We need a four-arm pneumatic pinch head for our automatic sewing machines: it picks one ply of cloth off a table or a low pile, lifts it and lays it down again. Operators do this by hand now and often take two plies. Figure on 100 heads a year. A ply weighs up to 50 g and is up to 0.8 mm thick, and one corner may have to carry all of it for a moment. The four pinch points must set to anything from an 80 mm to a 125 mm square, by hand and without tools. Lift the ply at least 70 mm, and cope with a pile top that varies by 4 mm.

Nothing on the moving head may reach more than 160 mm from the lift axis, and the whole unit with its lift and valves must stay under 1.2 kg. It bolts to our bracket: two M6 bolts 20 mm apart, 45 mm from the lift axis, and two 3 mm dowel pins 30 mm apart, 7 mm nearer the axis. You choose the bracket's height. You get filtered, oil-free air at 4 to 6 bar through a 4 mm tube, and 24 V through an 8-pin A-coded M12 connector, with 2 W to spend. The room is full of lint, and no grease may reach the cloth. Hands are close by, so leave ISO 13854 finger room where the rising head nears fixed parts. If someone hits stop or the air fails, the head mustn't fall.

I'd like it to cost us no more than 900 euros complete. We have milling, turning, grinding, sheet metal, welding and printing in house, and regular suppliers for castings, mouldings, extrusions, springs, heat treatment, plating and pneumatics.

**Design reasoning**

**What one ply asks of four points**

The payload is small: 50 g is 0.5 N, all of it on one point at worst. The harder cases come from the table. The tips must meet an uneven pile together, and the lift must not bend anything when one tip lands first. At 4 bar the pinch must still close; at 6 bar the lift must not crush.

**Setting the square by hand**

A plate with fixed holes needs a new plate for each pattern. Round rods with clamps set freely, but the gripper can roll about the rod: with its axis 16.5 mm to one side, 5° of roll lifts the tip about 1.5 mm. I use four slotted arms, each swinging on its own M4 stud, with a holder that slides along the slot. A tongue in the slot keeps the gripper upright.

The studs stand on a 25 mm square. An 80 mm pattern puts the holder 35 mm from its pivot, and a 125 mm pattern 69 mm. The thumbscrew sits 25 mm further out and its nut reaches another 13 mm, so the larger pattern needs 107 mm of arm beyond the pivot. The arm has 118.5 mm.

Two plates, 45 mm across, clamp all four arms. A knob at 0.5 N m gives about 0.5/(0.2 × 0.004) = 625 N. With friction of 0.2 on two faces, 3 mm or more from the stud, that holds some 0.75 N m. The arms must match in height within 0.03 mm, or the shortest stays loose.

**Arms that suit 100 heads a year**

The arm is a C section, 10 × 19 mm, with a 9.5 mm mouth. In aluminium it weighs about 31 g. In steel it would weigh 90 g, and four would add about 235 g and break the mass limit.

An extrusion looks natural, but 400 arms use only 12 kg of metal a year. A mill's minimum lot of a few hundred kilograms would last for decades, and the 900 euros would have to carry it and the die. The arms are milled from flat bar, which also gives the matched heights. The holders are milled too. They are alike above and below, so one piece turned over serves both hands. No piece that we make needs a mould or casting die.

**Landing softly on an uneven pile**

With rigid grippers, the first tip to touch takes the whole down force. Each gripper therefore slides 8 mm in a steel sleeve against a spring of 1.2 to 2.9 N. The lift runs 1 mm past the bare table and the pinch uses 1.8 mm, which leaves 5.2 mm for cloth.

**Closing on the ply**

Pivoted jaws would need eight jaws and at least four pins, with joints for lint to fill. I use a one-piece collet of 51CrV4 spring steel in each gripper: four fingers, parted into two jaws by a 2 mm gap, with ground claws at the tips. A fold of 0.8 mm cloth is 1.6 mm and enters the gap. The collet is turned, milled and slit while soft, then hardened, and the claws are ground last.

A 9 mm piston pushes the collet down into a cone in the nose. The cone stands at 25° to the axis, so it releases up to a friction of tan 25° = 0.47 and can run dry. Grease is needed only at the piston's lip seal, above the fingers.

The hard case is 4 bar with the tips still on the table. Air gives 63.6 mm² × 0.4 = 25.4 N. The return spring takes 8 N, the seal about 2 N and the float 3 N, which leaves about 12 N, or 3 N a finger. At a friction of 0.4 the cone turns that into 3/tan 46.8° = 2.8 N inward. Bending the finger takes an estimated 1.2 N, and the lever to the tip is 0.72, so each tip presses with about 1.2 N. Two fingers on two faces of cloth, at a friction of 0.3, hold 1.4 N against the 0.5 N needed. On a level pile high enough to bottom the floats, each tip takes nearly 6 N instead of 3, and about 0.8 N of hold remains. If one corner stands 4 mm higher, its tip takes about 22 − 3 × 2 = 16 N, and at 4 bar it can't close. Before release the descent must be made to stop short of bottoming a float.

**Keeping the lift from bending its own rod**

A round-rod cylinder needs separate guides to stop the head turning; two 6 mm steel rods alone add some 50 g, before bushes and a guide plate. A bought 16 × 80 mm cylinder with a non-rotating hexagon rod does it in one piece. Upward it gives 178 mm² × 0.6 = 107 N at 6 bar, far more than the head weighs.

Downward is the problem. Full pressure gives 121 N; on one gripper 100 mm out that is 12 N m, or about 830 MPa in the 5.2 mm hexagon, well past yield. Throttles alone don't limit force at a standstill. A regulator locked at 0.8 bar gives 16 N, and the head's weight makes it about 22 N. On one gripper that is 2.2 N m: 150 MPa in the hexagon and about 345 MPa at the root of its M5 thread. I take 450 MPa as yield for cold-drawn 304. That leaves out the lock nut's preload, the thread's notch and fatigue, so the rod's life is still to be worked out before release.

The rod screws into a turned stainless boss and is locked by a nut. Two flats key the boss in the upper plate.

**Air, wires and stopping**

One milled manifold plate carries the cylinder, both valves and the M12 plug. A 3/2 valve feeds the four grippers through a distributor. A 5/3 valve with pilot checks on its outlets drives the lift; when the 24 V goes or the air fails, the checks trap the cylinder's air.

Four 4 mm tubes rise from the grippers, are wrapped in pairs and roll over in a loop that takes up the lift. No wire goes to the moving head. Two reed switches on the barrel report the ends of travel, and their leads run with the coil leads into the back of the plug.

**Building and reopening it**

Seal, piston and collet go together first and drop into the housing, which already has its nose, over the return spring; cap and fitting close it. The gripper then passes down through the sleeve already pressed into its holder, and the float spring, shim and lower circlip go on from below. The arms are laid on the studs, the upper plate with its boss goes on top, and the knobs are run down. The holders are set on from the side. Cylinder, valves and plug are fitted to the manifold plate. Then the head screws onto the rod, is squared by eye and locked, and the tubes are pushed in and wrapped. A worn collet comes out under the cap, with a new copper ring on closing.

**Check against the request**

- 80 to 125 mm square, without tools: met, with holders at 35 and 69 mm on the arms. There is no scale or detent, so a pattern is repeated by eye.
- Reach under 160 mm: met, 137 mm at the outermost thumbscrew.
- Mass under 1.2 kg: about 1.06 kg by estimate, above my own 0.95 kg budget; to be weighed.
- 50 g on one point: met by calculation at 4 bar, except on a high, uneven pile. Taking exactly one ply depends on the claws and the cloth; to be tested.
- 0.8 mm cloth: met, a 1.6 mm fold in a 2 mm gap.
- 70 mm lift: met. The closed tips hang 1.8 mm lower, so they rise 77 mm above the bare table and 73 mm above a 4 mm pile. A pile over 7 mm leaves less than 70; how high it gets must still be asked.
- 4 mm of pile variation: met in travel, 5.2 mm; not met in pinch force once a float bottoms.
- Air, 24 V and 2 W: met, with one lift coil and the grip coil on at 1 W each.
- Bracket and connector: met, with bolt holes 20 mm apart at 45 mm, dowel holes 30 mm apart at 38 mm, and an 8-pin A-coded M12 plug. The plate's underside sits 195 mm above the table.
- Finger room: met at nominal sizes, just over 25 mm between the raised lock nut and the cylinder's nose, against 25 mm; to be measured on the built unit. The tubes pass nearer, but are soft. Under the tips there is no gap to keep, only the 22 N limit. On ground claws that can pierce a finger, and a failed regulator makes it about 127 N. Before release the sewing machine needs a guard round the pick area, with a switch that cuts the 24 V when it is opened; its place and cost are to be worked out.
- No fall on a stop or air loss: not met yet. The pilot checks hold the head only as long as the tubes to the cylinder hold; slow sinking through leakage is to be tested. Before release the checks must move from the valve into the cylinder's own ports; their opening pressure, mass and cost are to be worked out. The model below has neither this change nor the guard yet: it still has the checks on the valve, and it lacks the guard and its switch. The fingers open and the cloth drops. Stopped while rising, the head may creep up some tens of millimetres; to be tested.
- No grease on the cloth: not shown. Nothing catches what creeps down from the seal; a barrier is to be worked out, and tested over time.
- Lint: not shown. The nose is open, and the returning piston draws room air in; how to keep the fingers clean is to be worked out.
- 100 a year: met, with no mould or die to pay off.
- 900 euros: not costed; to be done before release, guard included. Milling from bar, one holder for both hands and bought pneumatics serve it.

Two weak spots remain. The fingers see an estimated 560 MPa at 6 bar, so their life needs testing. If the regulator fails while one gripper takes the load, the rod bends: the line behind it needs a relief valve, or the rod a thicker section and thread, and the model has neither yet.

design.py (build123d, millimetres) builds the pieces and their assembly, and ends with product, the parts list, where each made piece names the folder of its shop programs. Its other words: bodies: what moves as one, the first standing still; joins: how the copies of a body hold; joints: a tree, each at 0 in the pose drawn; stops: copies that meet at the end of a range; followers: pushed along until they touch; springs: their two ends; cables: drawn only; order: each copy with the way it comes from, and how far; show: about six seconds of the product at work; stands: false if it is held, hung or bolted down; mounted: what a wall, door or bench holds; part_of: the larger machine; limbs: a latch, tab or flap that bends as part of its piece; yearly: how many are made in a year; spec: the ratings, loads, sizes and flows of such a product; drives: what moves each axis; tools: tool points with their payload; tolerances: datums, sizes and fits that matter, by piece. Part 1 of 2:

FILE: design.py
"""Four-arm pneumatic pinch head for plies of cloth, on its lift cylinder."""

import math

from build123d import *


# Metric threads: diameter, pitch
M3, M4, M5, M8F, M10F, M10N, M12F = (3, 0.5), (4, 0.7), (5, 0.8), (8, 1), (10, 0.5), (10, 1), (12, 1)
BREAK, LEAD_IN = 0.4, 0.3  # chamfers on edges, and at tapped holes

# Heights are counted from the finger tips, which touch the table

# Arm: a C section, open at both ends. Its back carries the hub's clamp, so the four heights are matched within 0.03
ARM_L, ARM_W, ARM_H, ARM_WALL, ARM_LIP, ARM_MOUTH, ARM_TAIL = 125, 10, 19, 2.4, 2, 9.5, 6.5
ARM_Z = 30.5  # middle of arms and holders
PIVOT_HOLE = 4.2

# Hub
PLATE_W, PLATE_CUT, PLATE_T, STUD_PITCH, STUD_L = 45, 14, 5, 25, 35
BOSS_D, BOSS_H, BOSS_NECK_D, BOSS_NECK_R, BOSS_L = 12.4, 24.3, 9, 0.5, 37.3
BOSS_FLATS, BOSS_FLAT_H, BOSS_TURN = 11, 12, 45  # the spanner flats run on into the plate's seat, and key the cross
BOSS_SEAT_D, BOSS_SEAT_DEPTH, BOSS_SEAT_R, BOSS_PLAY, BOSS_TAP, BOSS_SCREW_L = 13, 1.8, 1.7, 0.08, 11, 12
M4_HOLE, M5_HOLE, M5_SINK = 4.5, 5.5, 11.2
KNOB_D, KNOB_H, KNOB_FOOT_D, KNOB_FOOT_H, KNOB_DISH_D, KNOB_RIBS = 18, 12, 11.5, 5, 13.5, 36
INSERT_D, INSERT_H = 6.8, 9

# Holder: alike above and below, so that it is turned over for the other hand
BLOCK_L, BLOCK_W, HOLDER_H, HOLDER_CUT = 26, 23, 17, 2
EAR_L, EAR_T, EAR_ROOT_R, SCREW_X = 21, 7.5, 1, 25
TONGUE_H, TONGUE_T = ARM_MOUTH - 0.15, ARM_LIP - 0.5  # short of the nut, so that the lips are clamped
NUT_L, NUT_W, NUT_T, NUT_LEAD = 26, 14, 5, 1
THUMB_D, THUMB_T, THUMB_COLLAR_D, THUMB_H = 21.5, 4, 10.5, 12.5
KNURL_TEETH, KNURL_DEPTH = 84, 0.2  # DIN 82 RAA 0.8
THUMB_L, THUMB_THREAD = 16, 10  # through the whole nut, and 0.6 short of the slot's floor
THUMB_WASHER_D, THUMB_WASHER_T = 16, 1.5

# Float: the housing slides in a sleeve that is pressed into the holder's 16 H7; pressing and coat close the sleeve's bore by 0.03
SLEEVE_SEAT, SLEEVE_BORE, FLANGE_D, FLANGE_T = 16, 13, 18.5, 2.5
SLEEVE_D, SLEEVE_L = SLEEVE_SEAT + 0.05, 10  # turned to h7: the press fit alone holds it against the float spring
SHIM_D, SHIM_T = 18, 0.5
CLIP_T, GROOVE_D, GROOVE_W = 1, 12.4, 1.1  # DIN 471, 13 x 1
FLOAT = 8
FLOAT_SPRING = {"wire": 0.7, "outer": 15.2, "active_coils": 3.5, "free_length": 21}  # 1.2 to 2.9 N

# Gripper
HOUSING_D, HOUSING_Z0, HOUSING_Z1 = SLEEVE_BORE - 0.08, 10.5, 44.5
SEAL_D, SEAL_T = 13.5, 1  # DIN 7603 A, 10 x 13.5
CAP_D, CAP_H, CAP_FLATS, CAP_FLAT_H = 13, 5, 11, 3.5
NOSE_Z, NOSE_TIP_D, NOSE_TAPER, NOSE_TURN, TIP_D = 5, 10.5, 4.5, 12, 4.4
NOSE_D = 12.6  # under the housing's size, so that it passes the sleeve as hardened and as its thread centres it
CAP_SPIGOT, NOSE_SPIGOT, RELIEF_D, RELIEF_W = 5, 4.2, 9.2, 1.2  # about six turns of fine thread on each
CAP_LAND = 0.7  # centres the copper ring
CAP_TAP, AIR_HOLE = 5, 4.2
HOUSING_TAP, HOUSING_CORE = 5, 6  # depth of thread and core hole at both ends
HOUSING_FLAT_Z, HOUSING_FLAT_H = 17, 4  # below the length that slides in the sleeve
BORE, BORE_LEAD, STROKE = 9, 1, 1.8
OVERTRAVEL = 0.5  # the fingers meet before the piston reaches its shoulder, so the air sets the pinch
PISTON_D, PISTON_L, PISTON_TAP, PISTON_FLATS, PISTON_FLAT_H, AIR_SLOT_W, AIR_SLOT_H = BORE - 0.05, 8, 5, 7, 2.5, 1.5, 0.6
CUP_Z, CUP_ROOT, CUP_H, CUP_GROOVE, CUP_LIP = 1.5, 6, 2.1, 2.5, 0.3  # U-cup 6 x 9 x 2.1, greased for life
POCKET_D, POCKET_Z, PASSAGE_D = 8.5, 18, 6.9
RETURN_SPRING = {"wire": 0.7, "outer": 8.1, "active_coils": 6.5, "free_length": 22.5}  # 6.4 to 7.8 N, against 1 to 2 N of seal drag
CONE_ANGLE, NOSE_BORE, NOSE_MOUTH = 25, 7.2, 4.6  # runs dry, and does not lock itself under a friction of 0.46

# Collet: a wide gap parts two jaws, and a fine slit parts each jaw into two fingers
SLIT_W = 0.6
JAW_GAP = 2  # takes the fold of a 1 mm ply; the jaws are sawn open, not splayed
CLAW_D, CLAW_RISE, GULLET_Z, SLIT_L, CROSS_HOLE = 2.4, 0.5, 1.9, 29.5, 2.6
CAM_R, CAM_Z, CAM_ANGLE, CAM_RAMP, CAM_LAND, CAM_BLANK = 2.6, 7.8, 23, 1.2, 0.4, 7
BACK_D, BACK_Z, LEAF_D, LEAF_Z, ROOT_D, ROOT_Z, ROOT_R = 5.5, 13.5, 3.5, 17, 3.9, 27.5, 2
SHANK_D, SHANK_FLATS, STEM_STUD, STEM_RELIEF_D, STEM_RELIEF_W = 6.3, 5.5, 4.2, 2.3, 1

# Air ports
FIT_AF, FIT_NECK, FIT_HEX, FIT_H, FIT_THREAD, RING_H, TUBE_D, TUBE_DEPTH = 8, 0.5, 6.5, 9.5, 4, 1.5, 4, 8  # miniature fitting, M5 to tube 4 x 2.5
PORT_SEAL_D, PORT_SEAL_T = 8, 0.5

# Lift cylinder
LIFT_BORE, LIFT_STROKE, LIFT_PISTON, BARREL_D, BARREL_CAP, BARREL_NOSE = 16, 80, 10, 19, 14, 12
LIFT_DOWN = 1  # past the bare table; with the pinch's stroke it leaves 5.2 of the float for cloth
BARREL_L, PORT_FLAT = 2 * BARREL_CAP + LIFT_STROKE + LIFT_PISTON, 8.5
PORTS_Z, SWITCHES_Z = (BARREL_CAP / 2, BARREL_L - BARREL_CAP / 2), (21, BARREL_L - 21)
ROD_AF, ROD_TURN, ROD_IN_BOSS, ROD_THREAD = 5.2, 30, 8, 11.5

# Two-place manifold plate, which also takes the cylinder's nose and the plug
BASE_Z = 195  # leaves 25 for a finger (ISO 13854) between the raised lock nut and the cylinder's nose
BASE_X0, BASE_X1, BASE_W, BASE_T, BASE_R = -62, 54, 40, 6, 3
CHANNEL_W, CHANNEL_Z = BARREL_D + 0.1, 4.5  # keys the cylinder's square front cover
PAD_X, PAD_H, GALLERY_Z, FEED_D, PAD_RING_D, PAD_RING_DEPTH = -17, 12, 6, 3, 7, 1.15
LIFT_VALVE_X, GRIP_VALVE_X, MOUNT_X, MOUNT_PITCH, MOUNT_HOLE, NOSE_HOLE = -28, -48, 45, 20, 6.6, 10.1
DOWEL_X, DOWEL_PITCH, DOWEL_D = 38, 30, 3  # H7, for two ISO 2338 pins in the machine's bracket
PLUG_X, PLUG_Z, LUG_W, LUG_T, LUG_H = 24, 17, 20, 6, 27
VALVE_W, VALVE_L, VALVE_H, COIL_L, VALVE_TAP, VALVE_SCREW_L, PORT_TAP, SOCKET_DEPTH = 15, 40, 20, 22, 6.5, 25, 5, 7
VALVE_SCREWS, LIFT_OUTLETS = ((-4, -15.5), (4, 15.5)), (-7.5, 7.5)
QUAD_PITCH, QUAD_H, THROTTLE_OUT, THROTTLE_ARM, LEAD_PLUG_H, PLUG_H, SWITCH_X, SWITCH_L, SWITCH_GAP = 9, 22, 7, 16, 18, 10, 16, 24, 0.2
PLUG_HEX, SECOND_COIL_H, REGULATOR_TURN = 4, 10, -35

# The setting: front left, front right, rear right, rear left
CORNERS = ((-1, -1), (1, -1), (1, 1), (-1, 1))
HANDS = (1, -1, 1, -1)
SWINGS = (239, 328.5, 55, 146)
SLIDES = (74.5, 71.5, 76.5, 80)
CAP_TURNS, CLIP_TURNS, FIT_TURNS, COLLET_TURNS = (-22, -10, 58, 20), (-18, 140, -130, 45), (38, 42, 13, 10), (40, 5, 0, 0)

# Spiral wrap ties each pair of tubes, which then stands as a tripod on its two grippers and the distributor
WRAP_AT, WRAP_LEAN, WRAP_TURNS, WRAP_PITCH, WRAP_W, WRAP_T = (11, -42, 159), -15, 5, 8.5, 7.3, 0.5
REAR_WRAP_AT, REAR_WRAP_LEAN = (-20, 60, 152), (-12, -8, 0)

# What follows from these
ARM_END = ARM_L - ARM_TAIL
HUB_TOP, HUB_BOTTOM = ARM_Z + ARM_H / 2 + PLATE_T, ARM_Z - ARM_H / 2 - PLATE_T
BOSS_TOP = HUB_TOP - BOSS_SEAT_DEPTH + BOSS_L
STUDS = [(x * STUD_PITCH / 2, y * STUD_PITCH / 2) for x, y in CORNERS]
GRIPPER_Y = (ARM_W + BLOCK_W) / 2
EAR_END, EAR_FACE = BLOCK_L / 2 + EAR_L, EAR_T - BLOCK_W / 2
HOLDER_TOP = ARM_Z + HOLDER_H / 2
UPPER_CLIP_Z = HOLDER_TOP + FLANGE_T + SHIM_T
FLOAT_SEAT_Z = ARM_Z - HOLDER_H / 2 - FLOAT
LOWER_CLIP_Z = FLOAT_SEAT_Z - SHIM_T - CLIP_T
GROOVES_Z = (LOWER_CLIP_Z, UPPER_CLIP_Z + CLIP_T - GROOVE_W)
CAP_Z = HOUSING_Z1 + SEAL_T
PISTON_Z = CAP_Z - CAP_SPIGOT - PISTON_L
SHOULDER_Z = PISTON_Z - STROKE - OVERTRAVEL
TUBE_Z = CAP_Z + CAP_H + PORT_SEAL_T + FIT_H + RING_H
FLOAT_SPRING["fitted_length"] = HOLDER_TOP - SLEEVE_L - FLOAT_SEAT_Z
RETURN_SPRING["fitted_length"] = PISTON_Z - POCKET_Z
FINGER_BEND = math.degrees(math.hypot(SLIT_W, JAW_GAP) / 2 / ROOT_Z)
CAM_SPREAD = [gap * (1 - CAM_Z / ROOT_Z) for gap in (SLIT_W, JAW_GAP)]  # the four cams stand so far apart that they close up to one round cone
CAM_W, CAM_L = (2 * CAM_R + spread for spread in CAM_SPREAD)
CAM_SEAT_Z = CAM_Z - STROKE - CAM_R * math.sin(math.radians(FINGER_BEND))
CONE_Z0, CONE_Z1 = (CAM_SEAT_Z + (d / 2 - CAM_R) / math.tan(math.radians(CONE_ANGLE)) for d in (NOSE_MOUTH, NOSE_BORE))
LUG_Y = BASE_W / 2 - LUG_T
GALLERY_L = LIFT_VALVE_X + FEED_D / 2 - BASE_X0
UP = (Align.CENTER, Align.CENTER, Align.MIN)


def half_section(*points):
    """The half section of a round piece about Z, from (diameter, z) corners."""
    with BuildSketch(Plane.XZ) as section:
        Polygon(*[(d / 2, z) for d, z in points], align=None)
    return section.sketch


def core(thread):
    return thread[0] - thread[1]


def drilled_depth(thread, length):
    return length + 2 * thread[1]


def tapped(thread, length, depth=None, z=0, way=-1):
    """Half section of a blind tapped hole that starts at z: lead-in, thread, core hole and drill point."""
    d, depth = thread[0], depth or drilled_depth(thread, length)
    point = core(thread) / 2 / math.tan(math.radians(70))
    corners = [(0, 0), (d + 2 * LEAD_IN, 0), (d, LEAD_IN), (d, length), (core(thread), length), (core(thread), depth), (0, depth + point)]
    return half_section(*[(across, z + way * along) for across, along in corners])


def hexagon(across_flats, z=0, turn=0):
    with BuildSketch(Plane.XY.offset(z)) as outline:
        RegularPolygon(across_flats / 2, 6, major_radius=False, rotation=turn)
    return outline.sketch


def beyond_flats(across_flats, z=0):
    """What two spanner flats, facing +X and -X, take off a round piece."""
    with BuildSketch(Plane.XY.offset(z)) as outline:
        with PolarLocations(across_flats / 2, 2):
            Rectangle(across_flats, 2 * across_flats, align=(Align.MIN, Align.CENTER))
    return outline.sketch


def knurl(d, teeth, depth, z):
    with BuildSketch(Plane.XY.offset(z)) as outline:
        Polygon(*[Vector(d / 2 - depth * (k % 2), 0).rotate(Axis.Z, 180 * k / teeth) for k in range(2 * teeth)], align=None)
    return outline.sketch


def ring(bore, d, height):
    with BuildPart() as piece:
        Cylinder(d / 2, height, align=UP)
        Hole(bore / 2)
    return piece.part


def plate_outline():
    a, b = PLATE_W / 2, PLATE_W / 2 - PLATE_CUT
    return [(-b, -a), (b, -a), (a, -b), (a, b), (b, a), (-b, a), (-a, b), (-a, -b)]


def holder_outline():
    x, y, c = BLOCK_L / 2, BLOCK_W / 2, HOLDER_CUT
    return [(c - x, -y), (EAR_END, -y), (EAR_END, EAR_FACE), (x, EAR_FACE), (x, y - c), (x - c, y), (c - x, y), (-x, y - c), (-x, c - y)]


# ---- The cross ----

def make_arm():
    """Origin on the pivot at half height; the slot opens toward +Y."""
    with BuildPart() as arm:
        with BuildSketch(Plane.YZ.offset(-ARM_TAIL)):
            Rectangle(ARM_W, ARM_H)
            with Locations(((ARM_WALL - ARM_LIP) / 2, 0)):
                Rectangle(ARM_W - ARM_WALL - ARM_LIP, ARM_H - 2 * ARM_WALL, mode=Mode.SUBTRACT)
            with Locations((ARM_W / 2, 0)):
                Rectangle(ARM_W, ARM_MOUTH, mode=Mode.SUBTRACT)
        extrude(amount=ARM_L)
        sides = arm.edges().group_by(Axis.Y)
        chamfer(sides[0] + sides[-1], BREAK)
        entry = arm.edges().filter_by(Axis.Y).group_by(Axis.X)[-1].sort_by(Axis.Z)
        chamfer([entry[1], entry[-2]], BREAK)  # leads the slot nut in
        Hole(PIVOT_HOLE / 2)
        mouths = arm.edges().filter_by(GeomType.CIRCLE).sort_by(Axis.Z)
        chamfer([mouths[0], mouths[-1]], BREAK)
    return arm.part


def boss_seat():
    with BuildSketch(Plane.XY.offset(PLATE_T)) as seat:
        Circle(BOSS_SEAT_D / 2)
        Rectangle(BOSS_FLATS, PLATE_W, rotation=BOSS_TURN, mode=Mode.INTERSECT)
        fillet([corner for flat in seat.edges().filter_by(GeomType.LINE) for corner in flat.vertices()], BOSS_SEAT_R)
    return seat.sketch


def make_upper_plate():
    with BuildPart() as plate:
        with BuildSketch():
            Polygon(*plate_outline(), align=None)
        extrude(amount=PLATE_T)
        with Locations(*STUDS):
            Hole(M4_HOLE / 2)
        extrude(boss_seat(), amount=-BOSS_SEAT_DEPTH, mode=Mode.SUBTRACT)
        levels = plate.edges().group_by(Axis.Z)
        chamfer(levels[0] + levels[-1], BREAK)
        with Locations(Rot(180, 0, 0)):
            CounterSinkHole(M5_HOLE / 2, M5_SINK / 2, counter_sink_angle=90)  # ISO 10642 M5
    return plate.part


def make_lower_plate():
    with BuildPart() as plate:
        with BuildSketch():
            Polygon(*plate_outline(), align=None)
        extrude(amount=PLATE_T)
        with Locations(*STUDS):
            Hole(M4[0] / 2)
        levels = plate.edges().group_by(Axis.Z)
        chamfer(levels[0] + levels[-1], BREAK)
    return plate.part


def boss_outline():
    c = BREAK
    return [(BOSS_D - 2 * c, 0), (BOSS_D, c), (BOSS_D, BOSS_H - c), (BOSS_D - 2 * c, BOSS_H), (BOSS_NECK_D, BOSS_H), (BOSS_NECK_D, BOSS_L - c), (BOSS_NECK_D - 2 * c, BOSS_L)]


def make_boss():
    """Tapped M5 at both ends: below for its screw, above for the cylinder's rod."""
    with BuildPart() as boss:
        revolve(half_section((0, 0), *boss_outline(), (0, BOSS_L)), Axis.Z)
        fillet(boss.edges().filter_by(GeomType.CIRCLE).sort_by_distance((0, 0, BOSS_H))[0], BOSS_NECK_R)
        extrude(beyond_flats(BOSS_FLATS - BOSS_PLAY), amount=BOSS_FLAT_H, mode=Mode.SUBTRACT)
        revolve(tapped(M5, BOSS_TAP, way=1), Axis.Z, mode=Mode.SUBTRACT)
        revolve(tapped(M5, BOSS_TAP, z=BOSS_L), Axis.Z, mode=Mode.SUBTRACT)
    return boss.part


def make_holder():
    """Origin on the bore at half height; the ear points along +X and the tongue toward -Y."""
    with BuildPart() as holder:
        with BuildSketch() as plan:
            Polygon(*holder_outline(), align=None)
            fillet(plan.vertices().sort_by_distance((BLOCK_L / 2, EAR_FACE, 0))[0], EAR_ROOT_R)
            Circle(SLEEVE_SEAT / 2, mode=Mode.SUBTRACT)
        extrude(amount=HOLDER_H / 2, both=True)
        levels = holder.edges().group_by(Axis.Z)
        chamfer(levels[0] + levels[-1], BREAK)
        with BuildSketch(Plane.XZ):
            with Locations((EAR_END, HOLDER_H / 2), (EAR_END, -HOLDER_H / 2)):
                RegularPolygon(HOLDER_CUT, 4)
        extrude(amount=BLOCK_W, both=True, mode=Mode.SUBTRACT)
        with BuildSketch():
            x, y = HOLDER_CUT - BLOCK_L / 2, -BLOCK_W / 2
            Polygon((x, y), (x + TONGUE_T, y - TONGUE_T), (EAR_END, y - TONGUE_T), (EAR_END, y), align=None)
        extrude(amount=TONGUE_H / 2, both=True)
        chamfer(holder.edges().filter_by(Axis.X).group_by(Axis.Y)[0], BREAK)
        with Locations(Location((SCREW_X, 0, 0), (90, 0, 0))):
            Hole(M5_HOLE / 2)
    return holder.part


def make_slot_nut():
    with BuildPart() as nut:
        Box(NUT_L, NUT_W, NUT_T, align=UP)
        chamfer(nut.edges().filter_by(Axis.X, reverse=True), NUT_LEAD)
        with Locations((0, 0, NUT_T)):
            CounterSinkHole(M5[0] / 2, M5[0] / 2 + BREAK, counter_sink_angle=90)
    return nut.part


def thumbscrew_outline():
    d, c, under = M5[0], 0.5, THUMB_H - THUMB_T
    return [(d - 2 * c, -THUMB_L), (d, c - THUMB_L), (d, 0), (THUMB_COLLAR_D, 0), (THUMB_COLLAR_D, under - c), (THUMB_COLLAR_D + 2 * c, under),
            (THUMB_D - 2 * c, under), (THUMB_D, under + c), (THUMB_D, THUMB_H - c), (THUMB_D - 2 * c, THUMB_H)]


def make_thumbscrew():
    """Origin under the collar; the head's rim has a fine straight knurl."""
    with BuildPart() as screw:
        revolve(half_section((0, -THUMB_L), *thumbscrew_outline(), (0, THUMB_H)), Axis.Z)
        with BuildSketch(Plane.XY.offset(THUMB_H)):
            with PolarLocations(THUMB_D / 2, KNURL_TEETH):
                RegularPolygon(KNURL_DEPTH, 4)
        extrude(amount=-THUMB_T, mode=Mode.SUBTRACT)
    return screw.part


def sleeve_outline():
    c = BREAK
    return [(SLEEVE_D - 0.6, -SLEEVE_L), (SLEEVE_D, 1 - SLEEVE_L), (SLEEVE_D, 0), (FLANGE_D - 2 * c, 0), (FLANGE_D, c), (FLANGE_D, FLANGE_T - c), (FLANGE_D - 2 * c, FLANGE_T)]


def make_sleeve():
    """Origin under the flange; its lower end is the float spring's upper seat."""
    with BuildPart() as sleeve:
        revolve(half_section((SLEEVE_BORE, -SLEEVE_L), *sleeve_outline(), (SLEEVE_BORE + 2 * BREAK, FLANGE_T), (SLEEVE_BORE, FLANGE_T - BREAK)), Axis.Z)
    return sleeve.part


def coil(spring):
    return ring(spring["outer"] - 2 * spring["wire"], spring["outer"], spring["fitted_length"])


def make_float_spring():
    return coil(FLOAT_SPRING)


# ---- The gripper: housing, nose and collet have their origin at the finger tips ----

def housing_outline():
    c = BREAK
    return [(HOUSING_D - 2 * c, HOUSING_Z0), (HOUSING_D, HOUSING_Z0 + c), (HOUSING_D, HOUSING_Z1 - c), (HOUSING_D - 2 * c, HOUSING_Z1)]


def make_housing():
    with BuildPart() as housing:
        revolve(half_section((0, HOUSING_Z0), *housing_outline(), (0, HOUSING_Z1)), Axis.Z)
        for z in GROOVES_Z:
            revolve(half_section((GROOVE_D, z), (SHIM_D, z), (SHIM_D, z + GROOVE_W), (GROOVE_D, z + GROOVE_W)), Axis.Z, mode=Mode.SUBTRACT)
        extrude(beyond_flats(CAP_FLATS, HOUSING_FLAT_Z), amount=HOUSING_FLAT_H, mode=Mode.SUBTRACT)
        # Collet's passage, spring pocket and piston bore
        with Locations((0, 0, HOUSING_Z1)):
            Hole(PASSAGE_D / 2)
            Hole(POCKET_D / 2, HOUSING_Z1 - POCKET_Z)
            Hole(BORE / 2, HOUSING_Z1 - SHOULDER_Z)
        # Threads for cap and nose, and the seal's lead-in
        with Locations(Pos(0, 0, HOUSING_Z1), Location((0, 0, HOUSING_Z0), (180, 0, 0))):
            Hole(core(M10F) / 2, HOUSING_CORE)
            CounterSinkHole(M10F[0] / 2, M10F[0] / 2 + LEAD_IN, HOUSING_TAP, 90)
        mouth = HOUSING_Z1 - HOUSING_CORE
        revolve(half_section((0, mouth), (core(M10F), mouth), (BORE, mouth - BORE_LEAD), (0, mouth - BORE_LEAD)), Axis.Z, mode=Mode.SUBTRACT)
    return housing.part


def make_cap():
    """Origin on the face that bears on the copper ring."""
    c, d, relief = BREAK, M10F[0], -CAP_LAND - RELIEF_W
    with BuildPart() as cap:
        revolve(half_section((0, -CAP_SPIGOT), (d - 1, -CAP_SPIGOT), (d, 0.5 - CAP_SPIGOT), (d, relief), (RELIEF_D, relief), (RELIEF_D, -CAP_LAND),
                             (d, -CAP_LAND), (d, 0), (CAP_D, 0), (CAP_D, CAP_H - c), (CAP_D - 2 * c, CAP_H), (0, CAP_H)), Axis.Z)
        Hole(AIR_HOLE / 2)
        revolve(tapped(M5, CAP_TAP, z=CAP_H), Axis.Z, mode=Mode.SUBTRACT)
        extrude(beyond_flats(CAP_FLATS, CAP_H), amount=-CAP_FLAT_H, mode=Mode.SUBTRACT)
    return cap.part


def make_nose():
    """Its inner cone bends the fingers together; its flats take the same spanner as the cap's."""
    d, z, top = M10F[0], HOUSING_Z0, HOUSING_Z0 + NOSE_SPIGOT
    with BuildPart() as nose:
        revolve(half_section((0, NOSE_Z), (NOSE_TIP_D, NOSE_Z), (NOSE_D, NOSE_Z + NOSE_TAPER), (NOSE_D, z), (RELIEF_D, z), (RELIEF_D, z + RELIEF_W),
                             (d, z + RELIEF_W), (d, top - 0.5), (d - 1, top), (0, top)), Axis.Z)
        revolve(half_section((0, NOSE_Z), (NOSE_MOUTH, NOSE_Z), (NOSE_MOUTH, CONE_Z0), (NOSE_BORE, CONE_Z1), (NOSE_BORE, top - BREAK),
                             (NOSE_BORE + 2 * BREAK, top), (0, top)), Axis.Z, mode=Mode.SUBTRACT)
        extrude(beyond_flats(CAP_FLATS, NOSE_Z), amount=NOSE_TAPER, mode=Mode.SUBTRACT)
    return nose.part


def collet_outline():
    """Claws, tip, the cams' blank, the fingers' stiff backs, and their leaves, which thicken toward the root."""
    foot, land = CAM_Z - CAM_RAMP, CAM_Z + CAM_LAND
    return [(CLAW_D, 0), (TIP_D, CLAW_RISE), (TIP_D, foot), (CAM_BLANK, foot), (CAM_BLANK, land), (BACK_D, land + (CAM_BLANK - BACK_D) / 2),
            (BACK_D, BACK_Z), (LEAF_D, LEAF_Z), (ROOT_D, ROOT_Z)]


def collet_shoulder():
    """Where the root's radius runs out on the shank."""
    return SHANK_D, ROOT_Z + math.sqrt(ROOT_R**2 - (ROOT_R - (SHANK_D - ROOT_D) / 2) ** 2)


def round_the_cams():
    """What is milled off the cams' blank."""
    foot = CAM_Z - CAM_RAMP
    with BuildPart() as cams:
        with BuildSketch(Plane.XY.offset(foot)):
            RectangleRounded(CAM_W, CAM_L, CAM_R)
        extrude(amount=BACK_Z)
        under = cams.faces().sort_by(Axis.Z)[0]
        chamfer(under.edges(), CAM_RAMP * math.tan(math.radians(CAM_ANGLE)), CAM_RAMP, reference=under)
    with BuildPart() as waste:
        with Locations((0, 0, foot)):
            Cylinder(CAM_BLANK, BACK_Z - foot, align=UP)
        add(cams.part, mode=Mode.SUBTRACT)
    return waste.part


def make_collet():
    """Four springy fingers. Each ends in a pointed claw with a gullet behind it, and has a cam that seats in the nose with its whole face."""
    d, start, top = M3[0], PISTON_Z + STEM_RELIEF_W, PISTON_Z + STEM_STUD
    shank = [collet_shoulder(), (SHANK_D, PISTON_Z), (STEM_RELIEF_D, PISTON_Z), (STEM_RELIEF_D, start), (d, start), (d, top - BREAK), (d - 2 * BREAK, top)]
    with BuildPart() as collet:
        with BuildSketch(Plane.XZ):
            with BuildLine():
                line = Polyline(*[(across / 2, z) for across, z in (*shank, (0, top), (0, 0), *collet_outline())])
                RadiusArc(line @ 1, line @ 0, ROOT_R)
            make_face()
        revolve(axis=Axis.Z)
        add(round_the_cams(), mode=Mode.SUBTRACT)
        extrude(beyond_flats(SHANK_FLATS, ROOT_Z), amount=PISTON_Z - ROOT_Z, mode=Mode.SUBTRACT)
        # One cross hole hollows the jaws behind the claws; the other rounds the gap's end, in the thick shank
        with Locations(*[Location((0, 0, z), (0, 90, 0)) for z in (GULLET_Z, SLIT_L)]):
            Hole(CROSS_HOLE / 2)
        with BuildSketch():
            Rectangle(2 * CAM_BLANK, JAW_GAP)
            Rectangle(SLIT_W, 2 * CAM_BLANK)
        extrude(amount=SLIT_L, mode=Mode.SUBTRACT)
    return collet.part


def piston_outline():
    return [(PISTON_D - 0.2, 0), (PISTON_D, 0.3), (PISTON_D, PISTON_L - BREAK), (PISTON_D - 2 * BREAK, PISTON_L)]


def make_piston():
    """The flats take a spanner, and the slot lets the air spread under the cap."""
    z0, z1 = CUP_Z, CUP_Z + CUP_GROOVE
    with BuildPart() as piston:
        revolve(half_section((0, 0), *piston_outline(), (0, PISTON_L)), Axis.Z)
        revolve(half_section((CUP_ROOT, z0), (BORE, z0), (BORE, z1), (CUP_ROOT, z1)), Axis.Z, mode=Mode.SUBTRACT)
        revolve(tapped(M3, PISTON_TAP, way=1), Axis.Z, mode=Mode.SUBTRACT)
        extrude(beyond_flats(PISTON_FLATS, PISTON_L), amount=-PISTON_FLAT_H, mode=Mode.SUBTRACT)
        with Locations((0, 0, PISTON_L)):
            Box(2 * BORE, AIR_SLOT_W, 2 * AIR_SLOT_H, mode=Mode.SUBTRACT)
    return piston.part


def make_return_spring():
    return coil(RETURN_SPRING)


# ---- The lift ----

def valve_screw_places():
    return [(x + dx, dy) for x in (LIFT_VALVE_X, GRIP_VALVE_X) for dx, dy in VALVE_SCREWS]


def make_manifold_plate():
    """One gallery feeds both valves; two M6 bolts and two dowels hold the plate on its machine. The lug carries the plug level, above all that moves."""
    with BuildPart() as plate:
        with BuildSketch():
            with Locations(((BASE_X0 + BASE_X1) / 2, 0)):
                RectangleRounded(BASE_X1 - BASE_X0, BASE_W, BASE_R)
        extrude(amount=PAD_H)
        with Locations((PAD_X, 0, BASE_T)):
            Box(BASE_X1 - BASE_X0, BASE_W, PAD_H, align=(Align.MIN, Align.CENTER, Align.MIN), mode=Mode.SUBTRACT)
        with Locations((0, 0, CHANNEL_Z)):
            Box(CHANNEL_W, BASE_W, BASE_T, align=UP, mode=Mode.SUBTRACT)
            CounterSinkHole(NOSE_HOLE / 2, NOSE_HOLE / 2 + BREAK, counter_sink_angle=90)
        with Locations((PLUG_X, LUG_Y + LUG_T / 2)):
            Box(LUG_W, LUG_T, LUG_H, align=UP)
        with Locations(Location((PLUG_X, BASE_W / 2, PLUG_Z), (-90, 0, 0))):
            CounterSinkHole(M12F[0] / 2, M12F[0] / 2 + BREAK, counter_sink_angle=90)
        with Locations((DOWEL_X, -DOWEL_PITCH / 2), (DOWEL_X, DOWEL_PITCH / 2)):
            Hole(DOWEL_D / 2)
        with Locations((MOUNT_X, -MOUNT_PITCH / 2), (MOUNT_X, MOUNT_PITCH / 2)):
            Hole(MOUNT_HOLE / 2)
        with Locations((LIFT_VALVE_X, 0, PAD_H), (GRIP_VALVE_X, 0, PAD_H)):
            CounterBoreHole(FEED_D / 2, PAD_RING_D / 2, PAD_RING_DEPTH, PAD_H - GALLERY_Z)
        for x, y in valve_screw_places():
            revolve(Pos(x, y) * tapped(M3, VALVE_TAP, z=PAD_H), Axis((x, y, 0), (0, 0, 1)), mode=Mode.SUBTRACT)
        inlet = Location((BASE_X0, 0, GALLERY_Z), (0, -90, 0))
        revolve(inlet * tapped(M5, PORT_TAP, GALLERY_L), Axis((0, 0, GALLERY_Z), (1, 0, 0)), mode=Mode.SUBTRACT)
    return plate.part


# ---- Bought parts ----

def make_knob():
    floor = INSERT_H - 0.5
    with BuildPart() as knob:
        revolve(half_section((0, 0), (KNOB_FOOT_D, 0), (KNOB_FOOT_D, KNOB_FOOT_H), (KNOB_D - 0.5, KNOB_FOOT_H), (KNOB_D - 0.5, KNOB_H), (0, KNOB_H)), Axis.Z)
        extrude(knurl(KNOB_D, KNOB_RIBS, 0.35, KNOB_FOOT_H), amount=KNOB_H - KNOB_FOOT_H - 1.5)
        revolve(half_section((0, floor), (KNOB_DISH_D - 1.5, floor), (KNOB_DISH_D, KNOB_H), (0, KNOB_H)), Axis.Z, mode=Mode.SUBTRACT)
        fillet(knob.edges().filter_by(GeomType.CIRCLE).group_by(Axis.Z)[-1], 0.8)
        Hole(INSERT_D / 2)
    return knob.part


def make_knob_insert():
    with BuildPart() as insert:
        Cylinder(INSERT_D / 2, INSERT_H, align=UP)
        Hole(M4[0] / 2)
        mouth, rim = insert.edges().group_by(Axis.Z)[-1].sort_by(SortBy.RADIUS)
        chamfer(mouth, 0.6)
        chamfer(rim, 0.2)
    return insert.part


def make_thumb_washer():
    with BuildPart() as washer:
        Cylinder(THUMB_WASHER_D / 2, THUMB_WASHER_T, align=UP)
        fillet(washer.edges().group_by(Axis.Z)[-1], BREAK)
        Hole(5.3 / 2)
    return washer.part


def socket_screw(thread, length, head, key):
    """A screw with that head outline and a hexagon socket."""
    d, top = thread[0], head[-1][1]
    with BuildPart() as screw:
        revolve(half_section((0, -length), (0.8 * d, -length), (d, 0.1 * d - length), *head, (0, top)), Axis.Z)
        extrude(hexagon(key, top), amount=-0.6 * key, mode=Mode.SUBTRACT)
    return screw.part


def make_stud():
    return socket_screw(M4, STUD_L, [(4, 0), (7.6, 0), (7.6, 0.35), (6.9, 0.9), (5.4, 1.7), (3.2, 2.2)], 2.5)


def make_boss_screw():
    return socket_screw(M5, BOSS_SCREW_L, [(5, -3.1), (M5_SINK, 0)], 3)


def make_valve_screw():
    return socket_screw(M3, VALVE_SCREW_L, [(3, 0), (5.5, 0), (5.5, 2.7), (5, 3)], 2.5)


def thin_nut(thread, across_flats):
    height, c = thread[0] / 2, thread[0] / 10
    with BuildPart() as nut:
        extrude(hexagon(across_flats), amount=height)
        revolve(half_section((0, 0), (0.97 * across_flats, 0), (1.18 * across_flats, c), (1.18 * across_flats, height - c), (0.97 * across_flats, height), (0, height)), Axis.Z, mode=Mode.INTERSECT)
        Hole(thread[0] / 2)
    return nut.part


def make_lock_nut():
    return thin_nut(M5, 8)


def make_cylinder_nut():
    return thin_nut(M10N, 16)


def make_circlip():
    """DIN 471, 13 x 1, with its gap toward +X."""
    with BuildPart() as clip:
        with BuildSketch():
            with Locations((-0.4, 0)):
                Circle(7.8)
            with Locations((7, 0)):
                RectangleRounded(5.4, 8.6, 1.8)
            Circle(9.4, mode=Mode.INTERSECT)
            Circle(GROOVE_D / 2, mode=Mode.SUBTRACT)
            with Locations((8, 0)):
                Rectangle(6, 1, mode=Mode.SUBTRACT)
            with Locations((7.4, -2.4), (7.4, 2.4)):
                Circle(1.7 / 2, mode=Mode.SUBTRACT)
        extrude(amount=CLIP_T)
    return clip.part


def make_shim():
    return ring(SLEEVE_BORE + 0.1, SHIM_D, SHIM_T)


def make_cap_seal():
    return ring(10.2, SEAL_D, SEAL_T)


def make_port_seal():
    return ring(M5[0], PORT_SEAL_D, PORT_SEAL_T)


def make_piston_seal():
    """As fitted, with its origin on the heel. The thin lips spring 0.2 wider when free; the air presses them home, and vented they drag little."""
    lip, middle, land = 2 * CUP_LIP, (CUP_ROOT + BORE) / 2, CUP_H - CUP_LIP
    with BuildPart() as seal:
        revolve(half_section((CUP_ROOT, 0), (BORE - CUP_LIP, 0), (BORE, land), (BORE, CUP_H), (BORE - lip, CUP_H), (middle, CUP_H / 2),
                             (CUP_ROOT + lip, CUP_H), (CUP_ROOT, CUP_H)), Axis.Z)
    return seal.part


def make_valve_seal():
    bore, cord = 4, 1.5
    with BuildPart() as seal:
        Torus((bore + cord) / 2, cord / 2)
    return seal.part


def make_fitting():
    """Straight push-in fitting, M5 to 4 mm tube; origin on its sealing face."""
    top = FIT_NECK + FIT_HEX
    with BuildPart() as fitting:
        revolve(half_section((0, -FIT_THREAD), (M5[0], -FIT_THREAD), (M5[0], 0), (FIT_AF - 0.2, 0), (FIT_AF - 0.2, FIT_NECK), (FIT_AF + 0.9, FIT_NECK + BREAK),
                             (FIT_AF + 0.9, top - BREAK), (FIT_AF - 0.05, top), (FIT_AF - 0.05, FIT_H - 0.3), (FIT_AF - 0.6, FIT_H), (0, FIT_H)), Axis.Z)
        extrude(hexagon(FIT_AF), amount=FIT_H, both=True, mode=Mode.INTERSECT)
        with Locations((0, 0, FIT_H)):
            CounterBoreHole(1.25, TUBE_D / 2, TUBE_DEPTH)
            Hole(2.5, 3)
        with Locations((0, 0, FIT_H - 3)):
            Cylinder(2.8, 1, align=UP, mode=Mode.SUBTRACT)
    return fitting.part


def make_release_ring():
    with BuildPart() as collar:
        revolve(half_section((TUBE_D, -3), (5.6, -3), (5.6, -2), (5, -2), (5, 0.2), (FIT_AF - 0.5, 0.2), (FIT_AF - 0.5, RING_H), (TUBE_D, RING_H)), Axis.Z)
        fillet(collar.edges().group_by(Axis.Z)[-1].filter_by(GeomType.CIRCLE).sort_by(SortBy.RADIUS)[-1], 0.5)
    return collar.part


def make_spiral_wrap():
    """A left-handed band: its first turn lies round one tube, the others round both."""
    with BuildPart() as wrap:
        for k in range(12 * WRAP_TURNS + 1):
            turns = k / 12
            both = min(max((turns - 0.65) / 0.5, 0), 1)
            angle = math.radians(90 - 360 * turns)
            middle, wide, deep = (1.3 * turns - 3.9) * (1 - both), 2.6 + 2 * both, 2.6 + 0.5 * both
            at = (middle + wide * math.cos(angle), deep * math.sin(angle), WRAP_PITCH * (turns - 1.1) - 2 * (1 - both))
            out = Vector(deep * math.cos(angle), wide * math.sin(angle), 0)
            with BuildSketch(Plane(at, x_dir=out, z_dir=out.cross(Vector(0, 0, 1)))):
                Rectangle(WRAP_T, WRAP_W)
        loft()
    return wrap.part


def make_cylinder_barrel():
    """Origin on the shoulder of its M10 x 1 nose, whose hexagon bush keeps the rod from turning; the front cover is square, and the ports face -Y."""
    with BuildPart() as barrel:
        Cylinder(BARREL_D / 2, BARREL_L, align=UP)
        chamfer(barrel.edges().filter_by(GeomType.CIRCLE), 0.5)
        with BuildSketch():
            RectangleRounded(BARREL_D, BARREL_D, 2)
        extrude(amount=BARREL_CAP - 0.5)
        with Locations((0, 0, -BARREL_NOSE)):
            Cylinder(M10N[0] / 2, BARREL_NOSE, align=UP)
        with Locations((0, 0, BARREL_CAP), (0, 0, BARREL_L - BARREL_CAP)):
            Torus(BARREL_D / 2 + 0.5, 1, mode=Mode.SUBTRACT)
        with Locations((0, 0, BARREL_CAP)):
            Cylinder(LIFT_BORE / 2, LIFT_STROKE + LIFT_PISTON, align=UP, mode=Mode.SUBTRACT)
        extrude(hexagon(ROD_AF + 0.04, -BARREL_NOSE, ROD_TURN), amount=BARREL_NOSE + BARREL_CAP, mode=Mode.SUBTRACT)
        with Locations((0, FIT_THREAD + 1 - PORT_FLAT, PORTS_Z[0])):
            Cylinder(0.75, PORTS_Z[1] - PORTS_Z[0], align=UP, mode=Mode.SUBTRACT)
        with Locations(*[Location((0, -PORT_FLAT, z), (90, 0, 0)) for z in PORTS_Z]):
            Box(BARREL_D, 10, 2, align=UP, mode=Mode.SUBTRACT)
            Hole(M5[0] / 2, PORT_TAP)
    return barrel.part


def make_cylinder_rod():
    """Cold-drawn hexagon bar; origin at the end of its M5 thread, which runs out without an undercut."""
    d, z = M5[0], BASE_Z + CHANNEL_Z + BARREL_CAP + LIFT_DOWN - (BOSS_TOP - ROD_IN_BOSS)
    with BuildPart() as rod:
        revolve(half_section((0, 0), (d - 1, 0), (d, 0.5), (d, ROD_THREAD), (d + 2, ROD_THREAD + 1), (d + 2, z), (0, z)), Axis.Z)
        extrude(hexagon(ROD_AF, turn=ROD_TURN), amount=z, mode=Mode.INTERSECT)
        with Locations((0, 0, z)):
            Cylinder((LIFT_BORE - 0.05) / 2, LIFT_PISTON, align=UP)
    return rod.part


def valve(outlets, two_coils=False):
    """Supply from below, outlets on top, silencers toward -Y, and the coil with its M8 socket toward +Y."""
    with BuildPart() as body:
        Box(VALVE_W, VALVE_L, VALVE_H, align=UP)
        with Locations((0, (VALVE_L + COIL_L) / 2, 1)):
            Box(VALVE_W - 1, COIL_L, VALVE_H - 1, align=UP)
        if two_coils:
            with Locations((0, VALVE_L / 2 + COIL_L, 1)):
                Box(VALVE_W - 1, COIL_L - 1, SECOND_COIL_H, align=(Align.CENTER, Align.MAX, Align.MAX))
        fillet(body.edges().filter_by(Axis.Z).group_by(Axis.Y)[-1], 2)
        with BuildSketch(Plane.XZ.offset(VALVE_L / 2)):
            with Locations(*[(0, VALVE_H / 2 + 0.7 * y) for y in outlets]):
                Circle(3.5)
        extrude(amount=5, taper=8)
        with Locations(*VALVE_SCREWS):
            Hole(1.6)
        Hole(FEED_D / 2, 4)
        with Locations(*[(0, y, VALVE_H) for y in outlets]):
            Hole(M5[0] / 2, PORT_TAP)
        with Locations((0, (VALVE_L + COIL_L) / 2, VALVE_H)):
            Hole(M8F[0] / 2, SOCKET_DEPTH)
    return body.part


def make_lift_valve():
    return valve(LIFT_OUTLETS, two_coils=True)


def make_grip_valve():
    return valve([0])


def make_distributor():
    with BuildPart() as quad:
        with Locations((0, 0, -FIT_THREAD)):
            Cylinder(M5[0] / 2, FIT_THREAD, align=UP)
        extrude(hexagon(10), amount=6)
        with BuildSketch(Plane.XY.offset(6)):
            RectangleRounded(2 * QUAD_PITCH, 2 * QUAD_PITCH, QUAD_PITCH / 2)
        extrude(amount=QUAD_H - 6 - RING_H)
        with BuildSketch(Plane.XY.offset(QUAD_H)):
            with GridLocations(QUAD_PITCH, QUAD_PITCH, 2, 2):
                Circle(FIT_AF / 2)
        extrude(amount=-RING_H)
        with Locations((0, 0, QUAD_H)):
            with GridLocations(QUAD_PITCH, QUAD_PITCH, 2, 2):
                CounterBoreHole(1.25, TUBE_D / 2, TUBE_DEPTH, QUAD_H - 9)
        with Locations((0, 0, 9)):
            Box(QUAD_PITCH + 3, QUAD_PITCH + 3, 2, mode=Mode.SUBTRACT)
        Hole(1.25, 9)
    return quad.part


def elbow(d, height):
    """A swivelling elbow under a setting screw and its lock nut: M5 toward -Z, the tube leaves along +X."""
    with BuildPart() as body:
        revolve(half_section((0, -FIT_THREAD), (M5[0], -FIT_THREAD), (M5[0], 0), (8, 0), (8, 2), (d, 2), (d, height),
                             (3, height), (3, height + 5), (5, height + 5), (5, height + 8), (0, height + 8)), Axis.Z)
        extrude(hexagon(8, height), amount=3)
        with Locations(Location((THROTTLE_ARM, 0, THROTTLE_OUT), (0, 90, 0))):
            Cylinder(4, THROTTLE_ARM, align=(Align.CENTER, Align.CENTER, Align.MAX))
            CounterBoreHole(1, TUBE_D / 2, TUBE_DEPTH, THROTTLE_ARM)
        Hole(1.25, THROTTLE_OUT + 2)
    return body.part


def make_throttle():
    return elbow(9, 12)


def make_regulator():
    return elbow(11, 28)


def make_reed_switch():
    """On a band round the barrel, with an M8 socket toward +Z; its flat back passes over the square cover."""
    with BuildPart() as switch:
        Cylinder(BARREL_D / 2 + 1, 6)
        with Locations((SWITCH_X, 0, 0)):
            Box(2 * (SWITCH_X - SWITCH_GAP) - BARREL_D, 11, SWITCH_L)
        Hole(BARREL_D / 2)
        with Locations((SWITCH_X, 0, SWITCH_L / 2)):
            Hole(M8F[0] / 2, SOCKET_DEPTH)
    return switch.part


def make_lead_plug():
    with BuildPart() as plug:
        revolve(half_section((0, -5.5), (M8F[0], -5.5), (M8F[0], 0), (10, 0), (10, 6), (8.5, 6), (8.5, 12), (5, LEAD_PLUG_H), (0, LEAD_PLUG_H)), Axis.Z)
    return plug.part


def make_panel_plug():
    """IEC 61076-2-101 M12, A-coded, screwed in from the front: the pins point along +Z, and the leads enter its potted back."""
    d, top = M12F[0], PLUG_HEX + PLUG_H
    with BuildPart() as plug:
        revolve(half_section((0, -LUG_T), (d, -LUG_T), (d, top), (9.5, top), (9.5, top - 9), (0, top - 9)), Axis.Z)
        extrude(hexagon(14), amount=PLUG_HEX)
        with BuildSketch(Plane.XY.offset(top - 9)):
            with PolarLocations(2.75, 7, 25):
                Circle(0.4)
            Circle(0.4)
            with Locations((4.75, 0)):
                Circle(0.8)
        extrude(amount=7)
    return plug.part

# ---- Places ----

FOUR = range(4)
PIVOTS = [Pos(x, y) for x, y in STUDS]
ARMS = [pivot * Pos(0, 0, ARM_Z) * Rot(0, 0, swing) * Rot(90 - 90 * hand, 0, 0) for pivot, swing, hand in zip(PIVOTS, SWINGS, HANDS)]
HOLDERS = [arm * Pos(slide, GRIPPER_Y) for arm, slide in zip(ARMS, SLIDES)]
EARS = [holder * Location((SCREW_X, EAR_FACE, 0), (-90, 0, 0)) for holder in HOLDERS]
GRIPPERS = [Pos(holder.position.X, holder.position.Y) for holder in HOLDERS]
COLLETS = [gripper * Rot(0, 0, turn) for gripper, turn in zip(GRIPPERS, COLLET_TURNS)]
WRAPS = [Location(WRAP_AT, (0, WRAP_LEAN, 0)), Location(REAR_WRAP_AT, REAR_WRAP_LEAN)]
BASE = Pos(0, 0, BASE_Z)
BARREL = BASE * Pos(0, 0, CHANNEL_Z)
LIFT_VALVE, GRIP_VALVE = VALVES = [BASE * Pos(x, 0, PAD_H) for x in (LIFT_VALVE_X, GRIP_VALVE_X)]
# M5 ports: four caps, the lift valve's outlet "up", the inlet, the outlet "down", two on the cylinder, the outlet of the grip valve
PORTS = [gripper * Location((0, 0, CAP_Z + CAP_H), turn) for gripper, turn in zip(GRIPPERS, FIT_TURNS)]
PORTS += [LIFT_VALVE * Pos(0, LIFT_OUTLETS[1], VALVE_H), BASE * Location((BASE_X0, 0, GALLERY_Z), (0, -90, 0))]
PORTS += [LIFT_VALVE * Location((0, LIFT_OUTLETS[0], VALVE_H), REGULATOR_TURN)]
PORTS += [BARREL * Location((0, -PORT_FLAT, z), (90, 0, turn)) for z, turn in zip(PORTS_Z, (90, 270))] + [GRIP_VALVE * Pos(0, 0, VALVE_H)]
*FITTINGS, REGULATOR, LOWER_THROTTLE, UPPER_THROTTLE, QUAD = [port * Pos(0, 0, PORT_SEAL_T) for port in PORTS]
THROTTLES = [LOWER_THROTTLE, UPPER_THROTTLE]
SWITCHES = [BARREL * Location((0, 0, z), turn) * Rot(flip, 0, 0) for z, turn, flip in zip(SWITCHES_Z, (90, -30), (0, 180))]
LEAD_PLUGS = [place * Pos(0, (VALVE_L + COIL_L) / 2, VALVE_H) for place in VALVES] + [place * Pos(SWITCH_X, 0, SWITCH_L / 2) for place in SWITCHES]
PLUG = BASE * Location((PLUG_X, BASE_W / 2, PLUG_Z), (-90, 0, 0))

if __name__ == "__main__":
    arm, holder, slot_nut, sleeve = make_arm(), make_holder(), make_slot_nut(), make_sleeve()
    housing, cap, nose, collet, piston = make_housing(), make_cap(), make_nose(), make_collet(), make_piston()
    float_spring, return_spring, spiral_wrap = make_float_spring(), make_return_spring(), make_spiral_wrap()
    stud, knob, knob_insert, thumbscrew, thumb_washer = make_stud(), make_knob(), make_knob_insert(), make_thumbscrew(), make_thumb_washer()
    circlip, shim, cap_seal, piston_seal = make_circlip(), make_shim(), make_cap_seal(), make_piston_seal()
    fitting, release_ring, valve_screw, valve_seal = make_fitting(), make_release_ring(), make_valve_screw(), make_valve_seal()
    throttle, reed_switch, lead_plug, port_seal = make_throttle(), make_reed_switch(), make_lead_plug(), make_port_seal()
    assembly = Compound(children=[
        BASE * make_manifold_plate(),  # Manifold plate-1
        BARREL * make_cylinder_barrel(),  # Cylinder barrel-1
        BASE * Rot(180, 0, 0) * make_cylinder_nut(),  # Cylinder nut-1
        LIFT_VALVE * make_lift_valve(),  # Lift valve-1
        GRIP_VALVE * make_grip_valve(),  # Grip valve-1
        *[place * Pos(0, 0, -PAD_RING_DEPTH / 2) * valve_seal for place in VALVES],  # Valve seal
        *[place * Pos(x, y, VALVE_H) * valve_screw for place in VALVES for x, y in VALVE_SCREWS],  # Valve screw
        QUAD * make_distributor(),  # Distributor-1
        REGULATOR * make_regulator(),  # Regulator-1
        *[place * throttle for place in THROTTLES],  # Throttle
        *[place * reed_switch for place in SWITCHES],  # Reed switch
        *[place * lead_plug for place in LEAD_PLUGS],  # Lead plug
        PLUG * make_panel_plug(),  # Panel plug-1
        Pos(0, 0, BOSS_TOP - ROD_IN_BOSS) * make_cylinder_rod(),  # Cylinder rod-1
        Location((0, 0, BOSS_TOP), 20) * make_lock_nut(),  # Lock nut-1
        Location((0, 0, BOSS_TOP - BOSS_L), BOSS_TURN) * make_boss(),  # Boss-1
        Location((0, 0, HUB_TOP - PLATE_T), (180, 0, 0)) * make_boss_screw(),  # Boss screw-1
        Pos(0, 0, HUB_TOP - PLATE_T) * make_upper_plate(),  # Upper plate-1
        Pos(0, 0, HUB_BOTTOM) * make_lower_plate(),  # Lower plate-1
        *[place * Location((0, 0, HUB_BOTTOM), (180, 0, 0)) * stud for place in PIVOTS],  # Stud
        *[place * Pos(0, 0, HUB_TOP) * knob for place in PIVOTS],  # Knob
        *[place * Pos(0, 0, HUB_TOP) * knob_insert for place in PIVOTS],  # Knob insert
        *[place * arm for place in ARMS],  # Arm
        *[place * holder for place in HOLDERS],  # Holder
        *[place * Pos(0, 0, -EAR_T - ARM_LIP - NUT_T) * slot_nut for place in EARS],  # Slot nut
        *[place * thumb_washer for place in EARS],  # Thumb washer
        *[place * Pos(0, 0, THUMB_WASHER_T) * thumbscrew for place in EARS],  # Thumbscrew
        *[place * Pos(0, 0, HOLDER_TOP) * sleeve for place in GRIPPERS],  # Sleeve
        *[place * Pos(0, 0, z - SHIM_T) * shim for z in (UPPER_CLIP_Z, FLOAT_SEAT_Z) for place in GRIPPERS],  # Shim
        *[place * Location((0, 0, UPPER_CLIP_Z), turn) * circlip for place, turn in zip(GRIPPERS, CLIP_TURNS)],  # Circlip
        *[place * Location((0, 0, LOWER_CLIP_Z), 90) * circlip for place in GRIPPERS],  # Circlip
        *[place * Pos(0, 0, FLOAT_SEAT_Z) * float_spring for place in GRIPPERS],  # Float spring
        *[place * housing for place in GRIPPERS],  # Housing
        *[place * Rot(0, 0, NOSE_TURN) * nose for place in GRIPPERS],  # Nose
        *[place * Pos(0, 0, HOUSING_Z1) * cap_seal for place in GRIPPERS],  # Cap seal
        *[place * Location((0, 0, CAP_Z), turn) * cap for place, turn in zip(GRIPPERS, CAP_TURNS)],  # Cap
        *[place * Pos(0, 0, POCKET_Z) * return_spring for place in GRIPPERS],  # Return spring
        *[place * Pos(0, 0, PISTON_Z) * piston for place in GRIPPERS],  # Piston
        *[place * Pos(0, 0, PISTON_Z + CUP_Z) * piston_seal for place in GRIPPERS],  # Piston seal
        *[place * collet for place in COLLETS],  # Collet
        *[place * port_seal for place in PORTS],  # Port seal
        *[place * fitting for place in FITTINGS],  # Fitting
        *[place * Pos(0, 0, FIT_H) * release_ring for place in FITTINGS],  # Release ring
        *[place * spiral_wrap for place in WRAPS],  # Spiral wrap
    ])


# ---- The product ----

def at(place, x=0, y=0, z=0):
    return [round(v, 3) for v in (place * Pos(x, y, z)).position]


def way(place, x=0, y=0, z=0):
    return [round(v, 6) for v in (place * Pos(x, y, z)).position - place.position]


def thread(size, start, end, male=False):
    start, end = (p if isinstance(p, list) else [0, 0, p] for p in (start, end))
    return {"male": male, "d": size[0], "pitch": size[1], "from": start, "to": end}


def made(folder, material, finish, *threads):
    return {"folder": folder, "material": material, "finish": finish, **({"threads": threads} if threads else {})}


def bought(name, material, finish, grams, *threads):
    return {"bought": name, "material": material, "finish": finish, "grams": grams, **({"threads": threads} if threads else {})}


def valve_threads(outlets):
    socket = (VALVE_L + COIL_L) / 2
    return [thread(M5, [0, y, VALVE_H], [0, y, VALVE_H - PORT_TAP]) for y in outlets] + [thread(M8F, [0, socket, VALVE_H], [0, socket, VALVE_H - SOCKET_DEPTH])]


def put(copies, side=None, travel=0):
    return {"put": copies if isinstance(copies, list) else [copies], **({"from": side, "travel": travel} if side else {})}


def all_of(name, count=4):
    return [f"{name}-{n + 1}" for n in range(count)]


ABOVE, BELOW = [0, 0, 1], [0, 0, -1]
ALUMINIUM, STAINLESS, STEEL = "aluminium 6061-T6", "stainless steel 303", "free-cutting steel 11SMnPb30"
CYLINDER = "air cylinder 16 x 80, double acting, non-rotating with an extended hexagon rod, cushioned, magnetic piston, 0.6 to 10 bar"
PUSH_IN, KNURLED_NUT = "push-in fitting M5 for 4 mm tube, 10 bar", "ribbed thermoset knob 18 with open M4 insert"

pieces = {
    "Arm": made("arm", ALUMINIUM, "anodised aluminium"),
    "Holder": made("holder", ALUMINIUM, "anodised aluminium"),
    "Upper plate": made("upper_plate", ALUMINIUM, "#77736b anodised aluminium"),
    "Lower plate": made("lower_plate", ALUMINIUM, "#77736b anodised aluminium", *[thread(M4, [x, y, 0], [x, y, PLATE_T]) for x, y in STUDS]),
    "Boss": made("boss", STAINLESS, "stainless steel", thread(M5, 0, BOSS_TAP), thread(M5, BOSS_L, BOSS_L - BOSS_TAP)),
    "Slot nut": made("slot_nut", "mild steel S235", "zinc steel", thread(M5, NUT_T, 0)),
    "Thumbscrew": made("thumbscrew", STEEL, "zinc steel", thread(M5, -THUMB_L, THUMB_THREAD - THUMB_L, True)),
    "Sleeve": made("sleeve", STEEL, "#8e8e90 steel"),
    "Float spring": made("float_spring", "stainless steel 304", "stainless steel"),
    "Housing": made("housing", STAINLESS, "stainless steel", thread(M10F, HOUSING_Z0, HOUSING_Z0 + HOUSING_TAP), thread(M10F, HOUSING_Z1, HOUSING_Z1 - HOUSING_TAP)),
    "Cap": made("cap", STAINLESS, "stainless steel", thread(M10F, -CAP_SPIGOT, -CAP_LAND - RELIEF_W, True), thread(M5, CAP_H, CAP_H - CAP_TAP)),
    "Nose": made("nose", "stainless steel 420", "stainless steel", thread(M10F, HOUSING_Z0 + NOSE_SPIGOT, HOUSING_Z0 + RELIEF_W, True)),
    "Collet": made("collet", "spring steel", "steel", thread(M3, PISTON_Z + STEM_STUD, PISTON_Z + STEM_RELIEF_W, True)),  # 51CrV4 bar, cut soft
    "Piston": made("piston", "brass C360", "brass", thread(M3, 0, PISTON_TAP)),
    "Return spring": made("return_spring", "stainless steel 304", "stainless steel"),
    "Manifold plate": made("manifold_plate", ALUMINIUM, "anodised aluminium"),
    "Stud": bought(f"button head screw ISO 7380-1 M4 x {STUD_L}, fully threaded, 10.9", "bolt steel 23MnB4", "zinc steel", 3.3, thread(M4, 0, -STUD_L, True)),
    "Boss screw": {"bought": f"ISO10642 M5x{BOSS_SCREW_L}"},
    "Valve screw": {"bought": f"ISO4762 M3x{VALVE_SCREW_L}"},
    "Lock nut": {"bought": "ISO4035 M5", "finish": "zinc steel"},
    "Cylinder nut": {"bought": "ISO4035 M10x1"},
    "Piston seal": bought("pneumatic U-cup lip seal 6 x 9 x 2.1, greased", "rubber NBR", "black rubber", 0.07),
    "Valve seal": {"bought": "ORING 4x1.5", "material": "rubber NBR"},
    "Knob": bought(KNURLED_NUT, "bakelite", "black plastic", 2.2),
    "Knob insert": bought(KNURLED_NUT, STEEL, "zinc steel", 1.7, thread(M4, 0, INSERT_H)),
    "Thumb washer": bought("washer 5.3 x 16 x 1.5", "mild steel S235", "zinc steel", 2.1),
    "Circlip": {**bought("circlip DIN 471 13 x 1", "spring steel", "#8a8c90 steel", 0.6), "flexible": True},
    "Shim": bought("shim washer 13 x 18 x 0.5", "spring steel", "#606062 steel", 0.5),
    "Cap seal": bought("copper sealing washer DIN 7603 A 10 x 13.5 x 1", "copper", "copper", 0.5),
    "Port seal": bought("polyamide sealing washer 5 x 8 x 0.5", "PA6", "grey plastic", 0.02),
    "Fitting": bought(PUSH_IN, "brass C360", "nickel", 2.5, thread(M5, 0, -FIT_THREAD, True)),
    "Release ring": bought(PUSH_IN, "acetal (POM)", "black plastic", 0.1),
    "Spiral wrap": {**bought("polyethylene spiral wrap 6", "LDPE", "#aab4ee plastic", 0.4), "flexible": True},
    "Cylinder barrel": bought(CYLINDER, "stainless steel 304", "stainless steel", 62, thread(M10N, 0, -BARREL_NOSE, True),
                              *[thread(M5, [0, -PORT_FLAT, z], [0, PORT_TAP - PORT_FLAT, z]) for z in PORTS_Z]),
    "Cylinder rod": bought(CYLINDER, "stainless steel 304", "chrome", 32, thread(M5, 0, ROD_THREAD, True)),
    "Lift valve": bought("5/3 solenoid valve M5, centre vented, pilot check on both outlets, two coils 24 V DC 1 W, 8 bar, with hand release and silencers",
                         ALUMINIUM, "dark grey paint", 70, *valve_threads(LIFT_OUTLETS)),
    "Regulator": bought("miniature pressure regulator elbow M5 for 4 mm tube, swivelling, relieving, with reverse flow, 8 bar in, 0.5 to 2 bar out",
                        "brass C360", "nickel", 16, thread(M5, 0, -FIT_THREAD, True)),
    "Grip valve": bought("3/2 solenoid valve M5, normally closed, 24 V DC 1 W, 8 bar, with silencer", ALUMINIUM, "dark grey paint", 42, *valve_threads([0])),
    "Distributor": bought("four-way push-in distributor M5 to 4 x 4 mm tube", "PBT-GF30", "black plastic", 10, thread(M5, 0, -FIT_THREAD, True)),
    "Throttle": bought("two-way flow control elbow M5 for 4 mm tube, swivelling", "brass C360", "nickel", 7, thread(M5, 0, -FIT_THREAD, True)),
    "Reed switch": bought("reed switch 24 V 50 mA with band clip and M8 socket", "PA6", "black plastic", 6,
                          thread(M8F, [SWITCH_X, 0, SWITCH_L / 2], [SWITCH_X, 0, SWITCH_L / 2 - SOCKET_DEPTH])),
    "Lead plug": bought("M8 cable plug, 3 pins, keyed, 60 V 3 A", "PA6", "black plastic", 4, thread(M8F, 0, -5.5, True)),
    "Panel plug": bought("M12 panel connector, 8 pins, A-coded, 30 V 2 A", "brass C360", "nickel", 12, thread(M12F, 0, -LUG_T, True)),
}

bodies = {
    "station": ["Manifold plate-1", "Cylinder barrel-1"],
    "hub": ["Cylinder rod-1", "Lock nut-1", "Boss-1", "Boss screw-1", "Upper plate-1", "Lower plate-1", *all_of("Stud"),
            *all_of("Spiral wrap", 2)],  # a wrap grips only its two tubes and rises with them
}
joints = [{"name": "lift", "type": "slide", "on": "station", "moves": "hub", "at": at(BARREL), "axis": ABOVE, "range": [-LIFT_DOWN, LIFT_STROKE - LIFT_DOWN]}]
stops = [{"joint": "lift", "at": end, "between": ["Cylinder rod-1", "Cylinder barrel-1"]} for end in joints[0]["range"]]
